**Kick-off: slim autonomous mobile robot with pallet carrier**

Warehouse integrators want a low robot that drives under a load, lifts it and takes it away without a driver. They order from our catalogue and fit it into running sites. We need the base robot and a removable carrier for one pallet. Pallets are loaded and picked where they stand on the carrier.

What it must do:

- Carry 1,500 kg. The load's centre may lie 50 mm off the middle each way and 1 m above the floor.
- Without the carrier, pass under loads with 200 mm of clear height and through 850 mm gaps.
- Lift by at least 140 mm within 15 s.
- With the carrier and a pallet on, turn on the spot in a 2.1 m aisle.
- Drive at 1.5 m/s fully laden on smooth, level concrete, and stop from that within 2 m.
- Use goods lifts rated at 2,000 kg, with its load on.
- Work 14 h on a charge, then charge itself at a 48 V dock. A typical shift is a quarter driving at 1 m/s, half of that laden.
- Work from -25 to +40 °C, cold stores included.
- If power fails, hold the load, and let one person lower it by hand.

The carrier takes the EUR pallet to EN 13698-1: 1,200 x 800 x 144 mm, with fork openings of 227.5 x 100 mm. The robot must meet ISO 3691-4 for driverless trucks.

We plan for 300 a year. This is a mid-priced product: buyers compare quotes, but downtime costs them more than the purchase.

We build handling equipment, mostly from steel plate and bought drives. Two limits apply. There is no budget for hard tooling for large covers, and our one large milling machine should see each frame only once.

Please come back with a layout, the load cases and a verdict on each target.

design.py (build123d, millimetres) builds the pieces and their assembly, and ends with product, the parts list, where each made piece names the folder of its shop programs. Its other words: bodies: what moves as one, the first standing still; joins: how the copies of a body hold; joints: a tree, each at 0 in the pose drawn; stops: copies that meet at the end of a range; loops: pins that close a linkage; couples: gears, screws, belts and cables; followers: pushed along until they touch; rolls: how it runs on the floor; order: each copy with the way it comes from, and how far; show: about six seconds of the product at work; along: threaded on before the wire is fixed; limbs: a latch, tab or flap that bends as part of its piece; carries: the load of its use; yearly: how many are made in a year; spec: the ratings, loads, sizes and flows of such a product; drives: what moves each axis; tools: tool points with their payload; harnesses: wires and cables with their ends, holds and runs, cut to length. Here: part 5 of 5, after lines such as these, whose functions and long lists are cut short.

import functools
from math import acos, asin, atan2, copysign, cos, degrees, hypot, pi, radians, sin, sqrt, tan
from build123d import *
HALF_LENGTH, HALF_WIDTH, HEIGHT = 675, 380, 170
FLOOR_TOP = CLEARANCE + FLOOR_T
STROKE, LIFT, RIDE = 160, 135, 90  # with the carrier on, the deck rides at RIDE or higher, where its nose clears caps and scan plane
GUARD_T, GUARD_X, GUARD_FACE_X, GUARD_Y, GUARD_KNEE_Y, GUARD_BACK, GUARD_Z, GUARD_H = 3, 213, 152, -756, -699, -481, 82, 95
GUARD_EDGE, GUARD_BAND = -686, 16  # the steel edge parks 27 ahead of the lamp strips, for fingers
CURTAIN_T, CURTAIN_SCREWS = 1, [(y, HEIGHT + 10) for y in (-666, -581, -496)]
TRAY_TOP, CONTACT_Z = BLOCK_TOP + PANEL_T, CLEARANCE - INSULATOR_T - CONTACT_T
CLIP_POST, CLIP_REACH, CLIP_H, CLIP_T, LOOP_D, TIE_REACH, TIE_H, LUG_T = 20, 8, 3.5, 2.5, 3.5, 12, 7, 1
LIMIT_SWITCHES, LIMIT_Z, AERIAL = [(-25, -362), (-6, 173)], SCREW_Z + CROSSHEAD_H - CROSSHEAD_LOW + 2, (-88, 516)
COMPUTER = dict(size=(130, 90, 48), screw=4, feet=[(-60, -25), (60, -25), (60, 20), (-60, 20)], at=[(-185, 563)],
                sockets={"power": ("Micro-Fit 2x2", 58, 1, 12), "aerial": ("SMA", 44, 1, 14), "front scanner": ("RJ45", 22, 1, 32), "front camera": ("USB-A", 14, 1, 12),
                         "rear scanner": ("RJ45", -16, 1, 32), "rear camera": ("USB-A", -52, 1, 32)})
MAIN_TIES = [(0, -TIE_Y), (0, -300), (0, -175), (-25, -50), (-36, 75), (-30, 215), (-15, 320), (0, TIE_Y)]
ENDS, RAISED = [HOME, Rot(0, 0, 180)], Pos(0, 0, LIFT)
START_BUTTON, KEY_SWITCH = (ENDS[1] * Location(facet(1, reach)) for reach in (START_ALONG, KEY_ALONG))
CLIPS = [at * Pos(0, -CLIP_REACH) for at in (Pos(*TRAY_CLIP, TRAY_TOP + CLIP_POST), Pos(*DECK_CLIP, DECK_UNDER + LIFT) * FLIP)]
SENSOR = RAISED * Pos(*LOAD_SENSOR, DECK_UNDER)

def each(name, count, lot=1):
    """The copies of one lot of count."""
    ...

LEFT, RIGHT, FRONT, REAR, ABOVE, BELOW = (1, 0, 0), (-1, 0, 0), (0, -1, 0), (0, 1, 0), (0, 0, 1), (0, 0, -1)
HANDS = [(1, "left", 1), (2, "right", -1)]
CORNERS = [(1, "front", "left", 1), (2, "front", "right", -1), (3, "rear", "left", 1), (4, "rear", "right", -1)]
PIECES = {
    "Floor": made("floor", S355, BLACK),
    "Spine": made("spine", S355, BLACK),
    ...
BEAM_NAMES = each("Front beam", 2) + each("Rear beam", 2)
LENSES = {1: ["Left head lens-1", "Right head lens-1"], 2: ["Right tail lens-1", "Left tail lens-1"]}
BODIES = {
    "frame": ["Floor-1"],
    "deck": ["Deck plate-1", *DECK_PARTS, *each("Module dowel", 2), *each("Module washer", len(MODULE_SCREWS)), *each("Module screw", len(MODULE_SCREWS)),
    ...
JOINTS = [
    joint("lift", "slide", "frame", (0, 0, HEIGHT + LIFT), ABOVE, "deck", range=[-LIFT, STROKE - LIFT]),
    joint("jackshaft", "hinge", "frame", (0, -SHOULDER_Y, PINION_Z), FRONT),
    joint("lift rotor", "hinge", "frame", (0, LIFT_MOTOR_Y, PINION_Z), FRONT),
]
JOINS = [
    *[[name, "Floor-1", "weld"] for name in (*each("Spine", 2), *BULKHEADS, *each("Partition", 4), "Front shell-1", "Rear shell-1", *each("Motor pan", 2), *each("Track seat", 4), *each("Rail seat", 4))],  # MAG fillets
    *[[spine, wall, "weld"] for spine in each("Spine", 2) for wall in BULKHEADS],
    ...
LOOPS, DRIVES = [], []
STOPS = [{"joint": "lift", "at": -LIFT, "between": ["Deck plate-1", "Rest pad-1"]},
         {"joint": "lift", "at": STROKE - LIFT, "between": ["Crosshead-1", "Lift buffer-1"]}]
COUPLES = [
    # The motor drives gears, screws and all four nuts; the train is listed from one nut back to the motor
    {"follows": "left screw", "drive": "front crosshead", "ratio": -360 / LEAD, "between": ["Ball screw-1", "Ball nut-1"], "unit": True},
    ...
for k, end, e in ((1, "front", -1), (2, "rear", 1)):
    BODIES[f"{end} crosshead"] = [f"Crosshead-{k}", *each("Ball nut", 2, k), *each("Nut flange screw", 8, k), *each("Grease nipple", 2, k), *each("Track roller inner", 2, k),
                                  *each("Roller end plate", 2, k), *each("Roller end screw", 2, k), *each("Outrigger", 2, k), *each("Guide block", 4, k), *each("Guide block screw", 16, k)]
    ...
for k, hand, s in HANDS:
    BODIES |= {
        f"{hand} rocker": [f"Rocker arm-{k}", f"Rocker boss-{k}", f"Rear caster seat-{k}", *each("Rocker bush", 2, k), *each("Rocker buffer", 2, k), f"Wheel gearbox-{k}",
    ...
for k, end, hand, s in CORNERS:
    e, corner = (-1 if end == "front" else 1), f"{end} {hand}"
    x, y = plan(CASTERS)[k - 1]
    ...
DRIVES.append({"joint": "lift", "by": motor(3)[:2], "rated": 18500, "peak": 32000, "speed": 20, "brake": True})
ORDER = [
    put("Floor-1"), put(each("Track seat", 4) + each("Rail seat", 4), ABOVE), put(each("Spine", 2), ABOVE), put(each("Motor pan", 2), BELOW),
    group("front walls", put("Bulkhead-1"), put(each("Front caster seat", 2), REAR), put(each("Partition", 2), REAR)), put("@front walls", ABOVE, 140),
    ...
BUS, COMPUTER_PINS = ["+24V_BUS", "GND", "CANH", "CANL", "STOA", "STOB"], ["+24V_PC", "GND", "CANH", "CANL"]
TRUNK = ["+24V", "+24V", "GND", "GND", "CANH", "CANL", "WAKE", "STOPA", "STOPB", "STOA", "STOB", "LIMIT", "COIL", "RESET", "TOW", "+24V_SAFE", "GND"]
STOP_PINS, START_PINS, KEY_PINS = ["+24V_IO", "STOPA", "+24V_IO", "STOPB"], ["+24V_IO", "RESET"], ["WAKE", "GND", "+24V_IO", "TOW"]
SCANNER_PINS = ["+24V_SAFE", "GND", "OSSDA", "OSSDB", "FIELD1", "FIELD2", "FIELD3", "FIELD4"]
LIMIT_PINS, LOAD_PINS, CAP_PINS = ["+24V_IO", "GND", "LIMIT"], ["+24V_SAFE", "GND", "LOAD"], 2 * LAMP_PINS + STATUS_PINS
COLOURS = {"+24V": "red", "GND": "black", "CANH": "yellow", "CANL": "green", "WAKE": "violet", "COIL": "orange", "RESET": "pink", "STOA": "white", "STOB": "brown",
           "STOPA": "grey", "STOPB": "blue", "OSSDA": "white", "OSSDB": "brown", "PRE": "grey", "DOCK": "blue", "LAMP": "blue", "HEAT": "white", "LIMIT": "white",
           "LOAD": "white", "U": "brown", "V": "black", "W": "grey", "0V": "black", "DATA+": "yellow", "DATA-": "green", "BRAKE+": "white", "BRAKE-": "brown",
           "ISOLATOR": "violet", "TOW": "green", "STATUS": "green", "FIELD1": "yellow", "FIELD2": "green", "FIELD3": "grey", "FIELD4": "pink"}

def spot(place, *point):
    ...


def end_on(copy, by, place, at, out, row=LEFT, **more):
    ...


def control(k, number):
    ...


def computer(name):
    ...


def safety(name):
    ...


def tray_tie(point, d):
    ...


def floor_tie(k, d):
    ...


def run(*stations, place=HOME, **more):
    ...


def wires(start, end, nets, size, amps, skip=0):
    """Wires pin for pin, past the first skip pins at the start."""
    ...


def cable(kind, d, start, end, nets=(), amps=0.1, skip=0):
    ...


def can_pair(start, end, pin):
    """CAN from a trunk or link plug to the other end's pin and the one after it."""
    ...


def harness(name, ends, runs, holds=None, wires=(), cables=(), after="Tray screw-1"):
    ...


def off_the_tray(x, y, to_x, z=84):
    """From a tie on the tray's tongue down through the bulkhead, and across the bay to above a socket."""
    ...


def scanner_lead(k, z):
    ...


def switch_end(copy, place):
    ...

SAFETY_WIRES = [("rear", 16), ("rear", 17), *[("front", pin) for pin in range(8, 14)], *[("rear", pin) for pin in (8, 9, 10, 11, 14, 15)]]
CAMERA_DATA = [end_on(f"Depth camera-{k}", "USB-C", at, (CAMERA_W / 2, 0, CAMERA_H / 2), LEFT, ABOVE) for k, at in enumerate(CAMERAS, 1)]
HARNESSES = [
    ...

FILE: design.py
    harness("Trunk", {"front": control(1, 1), "rear": control(2, 1), "safety": safety("main"), "front fields": safety("front scanner"), "rear fields": safety("rear scanner"),
                      "front scanner": scanner_lead(1, 11), "front scan": scanner_lead(1, 19), "rear scanner": scanner_lead(2, 11), "rear scan": scanner_lead(2, 19),
                      "camera": CAMERA_DATA[0], "front port": computer("front scanner"), "rear port": computer("rear scanner"), "usb": computer("front camera")},
            [run("a", 270, *off_the_tray(0, -560, -125), "front", cover="braid"), run("a", 205, (2, -462, 120), (28, -490, 92), (70, -488, 58), "j", 120, "k"), run("k", 65, "front scanner"), run("k", 66, "front scan"),
             run("a", 330, (0, -462, 120), (12, -515, 76), (24, -580, 58), (58, -622, 62), (96, -640, 70), "camera"), run("a", 126, "b", 126, "c", 129, "d", 127, "e", 76, "fork", 66, "f", 107, "g", 107, "h", cover="braid"),
             run("fork", 60, (-56, 168, 134), "safety"), run("e", 145, (-70, 135, 132), "front fields"), run("h", 135, (-36, 356, 130), "rear fields"), run("h", 270, *off_the_tray(0, -560, -125), "rear", place=ENDS[1], cover="braid"),
             run("h", 205, (2, -462, 120), (28, -490, 92), (70, -488, 58), "m", 120, "n", place=ENDS[1]), run("n", 65, "rear scanner"), run("n", 66, "rear scan"), run("m", 200, (-62, 505, 52), (-55, 560, 58), "rear port"),
             run("h", 230, (0, 462, 120), (-15, 515, 82), (-70, 541, 64), "front port"), run("h", 250, (0, 462, 120), (-10, 520, 66), (-70, 549, 42), "usb")],
            {"fork": {"at": [-36, 150, TRAY_TOP + 7], "along": REAR}, **{tie: tray_tie(at, 13) for tie, at in zip("abcdefgh", MAIN_TIES)}, **{tie: floor_tie(k, 8) for tie, k in zip("jkmn", (3, 4, 7, 8))}},
            wires("front", "rear", TRUNK[:4], "AWG18", 2.5) + wires("front", "rear", TRUNK, "AWG24", 0.1)[6:7]
            + [[f"{TRUNK[pin - 1]}>{end.upper()}_{TRUNK[pin - 1]}" if pin < 13 else TRUNK[pin - 1], f"{end}.{pin}", f"safety.{to}", f"AWG22 {COLOURS.get(TRUNK[pin - 1], 'red')}", 0.9 if pin > 15 else 0.2]
               for to, (end, pin) in enumerate(SAFETY_WIRES, 1)],
            [can_pair("front", "safety", 15), can_pair("rear", "safety", 17), cable("USB cable", 4, "camera", "usb", amps=0.7),
             *[cable("8x0.14 cable", 5, f"{end} scanner", f"{end} fields", SCANNER_PINS, 0.2) for end in ("front", "rear")],
             *[cable("Cat6", 4.5, f"{end} scan", f"{end} port") for end in ("front", "rear")]]),
    harness("Rear bay", {"computer": computer("power"), "feed": control(2, 6)}, [run("computer", 150, (-88, 500, 37), "b", 120, "a", 120, (160, 497, 58), (180, 508, 78), "feed")],
            {"a": floor_tie(5, 5), "b": floor_tie(6, 5)}, cables=[cable("4x0.34 twisted-pair cable", 5, "computer", "feed", COMPUTER_PINS, 1.3)]),
    harness("Controls", {"button": switch_end("Start switch-1", START_BUTTON), "key": switch_end("Key switch-1", KEY_SWITCH), "board": control(2, 5)},
            [run("button", 100, (-268, 566, 76), "tape"), run("key", 70, (-242, 580, 76), "tape"), run("tape", 235, (-125, 596, 84), (-55, 630, 50), "tie", 190, (100, 630, 50), (134, 604, 72), "board", cover="sleeve")],
            {"tape": {"by": "tape", "on": "Computer-1", "at": [-205, 578, FLOOR_TOP + COMPUTER["size"][2] + 3], "along": LEFT}, "tie": floor_tie(10, 5)},
            wires("board", "button", START_PINS, "AWG22", 0.02) + wires("board", "key", KEY_PINS, "AWG22", 0.1, 2)),
    harness("Rear camera", {"camera": CAMERA_DATA[1], "usb": computer("rear camera")}, [run("camera", 75, "usb")], cables=[cable("USB cable", 4, "camera", "usb", amps=0.7)]),
    harness("Aerial", {"aerial": end_on("Aerial-1", "lead", Pos(*AERIAL, FLOOR_TOP), (-10, 0, 10), RIGHT, REAR), "radio": computer("aerial")}, [run("aerial", 29, "radio")],
            cables=[cable("coax", 2.5, "aerial", "radio")]),
    harness("Deck", {"sensor": end_on("Load sensor-1", "lead", SENSOR, (-20, 0, -CLIP_H), RIGHT, REAR), "safety": safety("load")},
            [run("sensor", 90, (-50, 428, 297), "deck", 350, (70, 425, 250), (55, 385, 175), "tray", 90, (-90, 355, 142), "safety")],
            {name: {"by": f"Cable clip-{k}", "at": spot(CLIPS[k - 1], 0, CLIP_REACH, CLIP_H), "along": LEFT} for k, name in ((1, "tray"), (2, "deck"))},
            cables=[cable("3x0.14 red robot cable", LOOP_D, "sensor", "safety", LOAD_PINS, 0.03)], after="Pin circlip-4"),
]
SWIVELS = [f"{end} {hand} swivel" for _, end, hand, _ in CORNERS]

product = {
    "name": "Slimline autonomous mobile robot with scissor lift and pallet carrier",
    "yearly": 300,
    "pieces": PIECES,
    "bodies": BODIES,
    "joins": JOINS,
    "joints": JOINTS,
    "stops": STOPS,
    "loops": LOOPS,
    "couples": COUPLES,
    "limbs": [{"name": f"{hand} curtain", "of": f"Nose curtain-{k}", "box": [[-CURTAIN_T, GUARD_EDGE - 1, GUARD_Z - 1], [CURTAIN_T, GUARD_BACK + 1, HEIGHT]],
               "at": [s * (GUARD_X + CURTAIN_T / 2), (GUARD_EDGE + GUARD_BACK) / 2, HEIGHT + LIFT], "axis": [0, -s, 0], "range": [0, 85]} for k, hand, s in HANDS],
    "followers": [{"joint": f"{hand} curtain", "between": [f"{hand} curtain", LENSES[1][k - 1]], "toward": -1} for k, hand, _ in HANDS],
    "drives": DRIVES,
    # It also steers, and turns on the spot, by the difference in speed of its two drive wheels
    "rolls": {"along": FRONT, "wheels": [*[[f"{hand} wheel", f"Tyre-{k}"] for k, hand, _ in HANDS], *[[f"{end} {hand} caster", f"Caster wheels-{k}"] for k, end, hand, _ in CORNERS]]},
    "tools": [{"on": "Deck plate-1", "at": [0, 0, HEIGHT + LIFT], "payload_kg": 1500}],
    "carries": [{"on": BEAM_NAMES, "newtons": 14700}],
    # 48 V: two 23 Ah packs in parallel, 30 A each, to the power board; the key switch opens their isolators. The contactor (precharge by K2) feeds F1, 25 A,
    #   for the left drive and, looped through it, the lift drive, which works only at a stand; and F2, 25 A, for the right drive. Each drive is limited to 18 A.
    #   The dock charges at 25 A through F3, the relay K1 and an ideal diode, which need no battery; the front control board watches the voltage. K1's coil lies
    #   between the plus contact and the key switch, behind a diode: a reversed dock closes nothing, and "off" cuts the dock as well as the packs.
    #   The brake chopper hangs on the drives' side of the contactor, at the lift drive. From 56 V it takes 37 A, all that the two wheel drives can feed back.
    # 24 V, 15 A, of which 8.4 are used at most: the converter behind F4, then F5, 10 A, link and trunk. On each control board a fuse guards every branch:
    #   drives and brakes 2.5 A, computer 3 A, heater 4 A, lamps and sounder 1 A, buttons and limit switch 1 A, safety controller with scanners and load sensor 2 A.
    # 3.3 V, 1 A: a regulator on each control board. 5 V: the computer's USB ports for the cameras, the drives for the encoders.
    # Each motor has its phase leads from its drive, and a feedback cable for encoder and brake; the bus cable brings 24 V, CAN and both torque-off channels.
    # The safety controller reads safe speed and direction from the drives over CANopen Safety, and picks each scanner's field on two of four lines: fast, slow,
    #   docking, leaving, turning and lifting, all sized for the full load. Scanners, stop buttons and the upper limit switch make it ramp the motors down
    #   (safe stop 1); only then does it take the torque off, so that the brakes close at a stand, and drop the contactor. At "tow" the wheels' brakes open without torque.
    #   With the carrier on, it allows no travel until the lift's safety encoder shows the deck at its ride height, so that the nose never shades the scanner.
    # Lamps, sounder, heater and one lift limit switch hang on each control board; cameras, scan data and the aerial on the computer. The load sensor only reports a pallet.
    "harnesses": HARNESSES,
    "order": ORDER,
    "show": [
        {"move": {"lift": -LIFT}, "seconds": 1.3},
        {"move": {"lift": RIDE - LIFT}, "seconds": 0.7},
        {"move": {"roll": 150, **dict.fromkeys(SWIVELS, 180)}, "seconds": 0.6},
        {"move": {"roll": 700}, "seconds": 1.2},
        {"move": {"lift": STROKE - LIFT}, "seconds": 0.9},
        {"move": {"roll": 550, **dict.fromkeys(SWIVELS, 0)}, "seconds": 0.6},
        {"move": {"roll": 0}, "seconds": 1.2},
        {"move": {"lift": 0}, "seconds": 0.4},
    ],
    # The watts are the mean of a shift without heating: 65 standing, and 365 while driving at 1 m/s, half of it laden, for a quarter of the time.
    "spec": {"grams": 290000, "volts": 48, "watts": 140, "run_hours": 14, "celsius": [-25, 40], "hot": dict.fromkeys(each("Heater", 2), 60)},
}
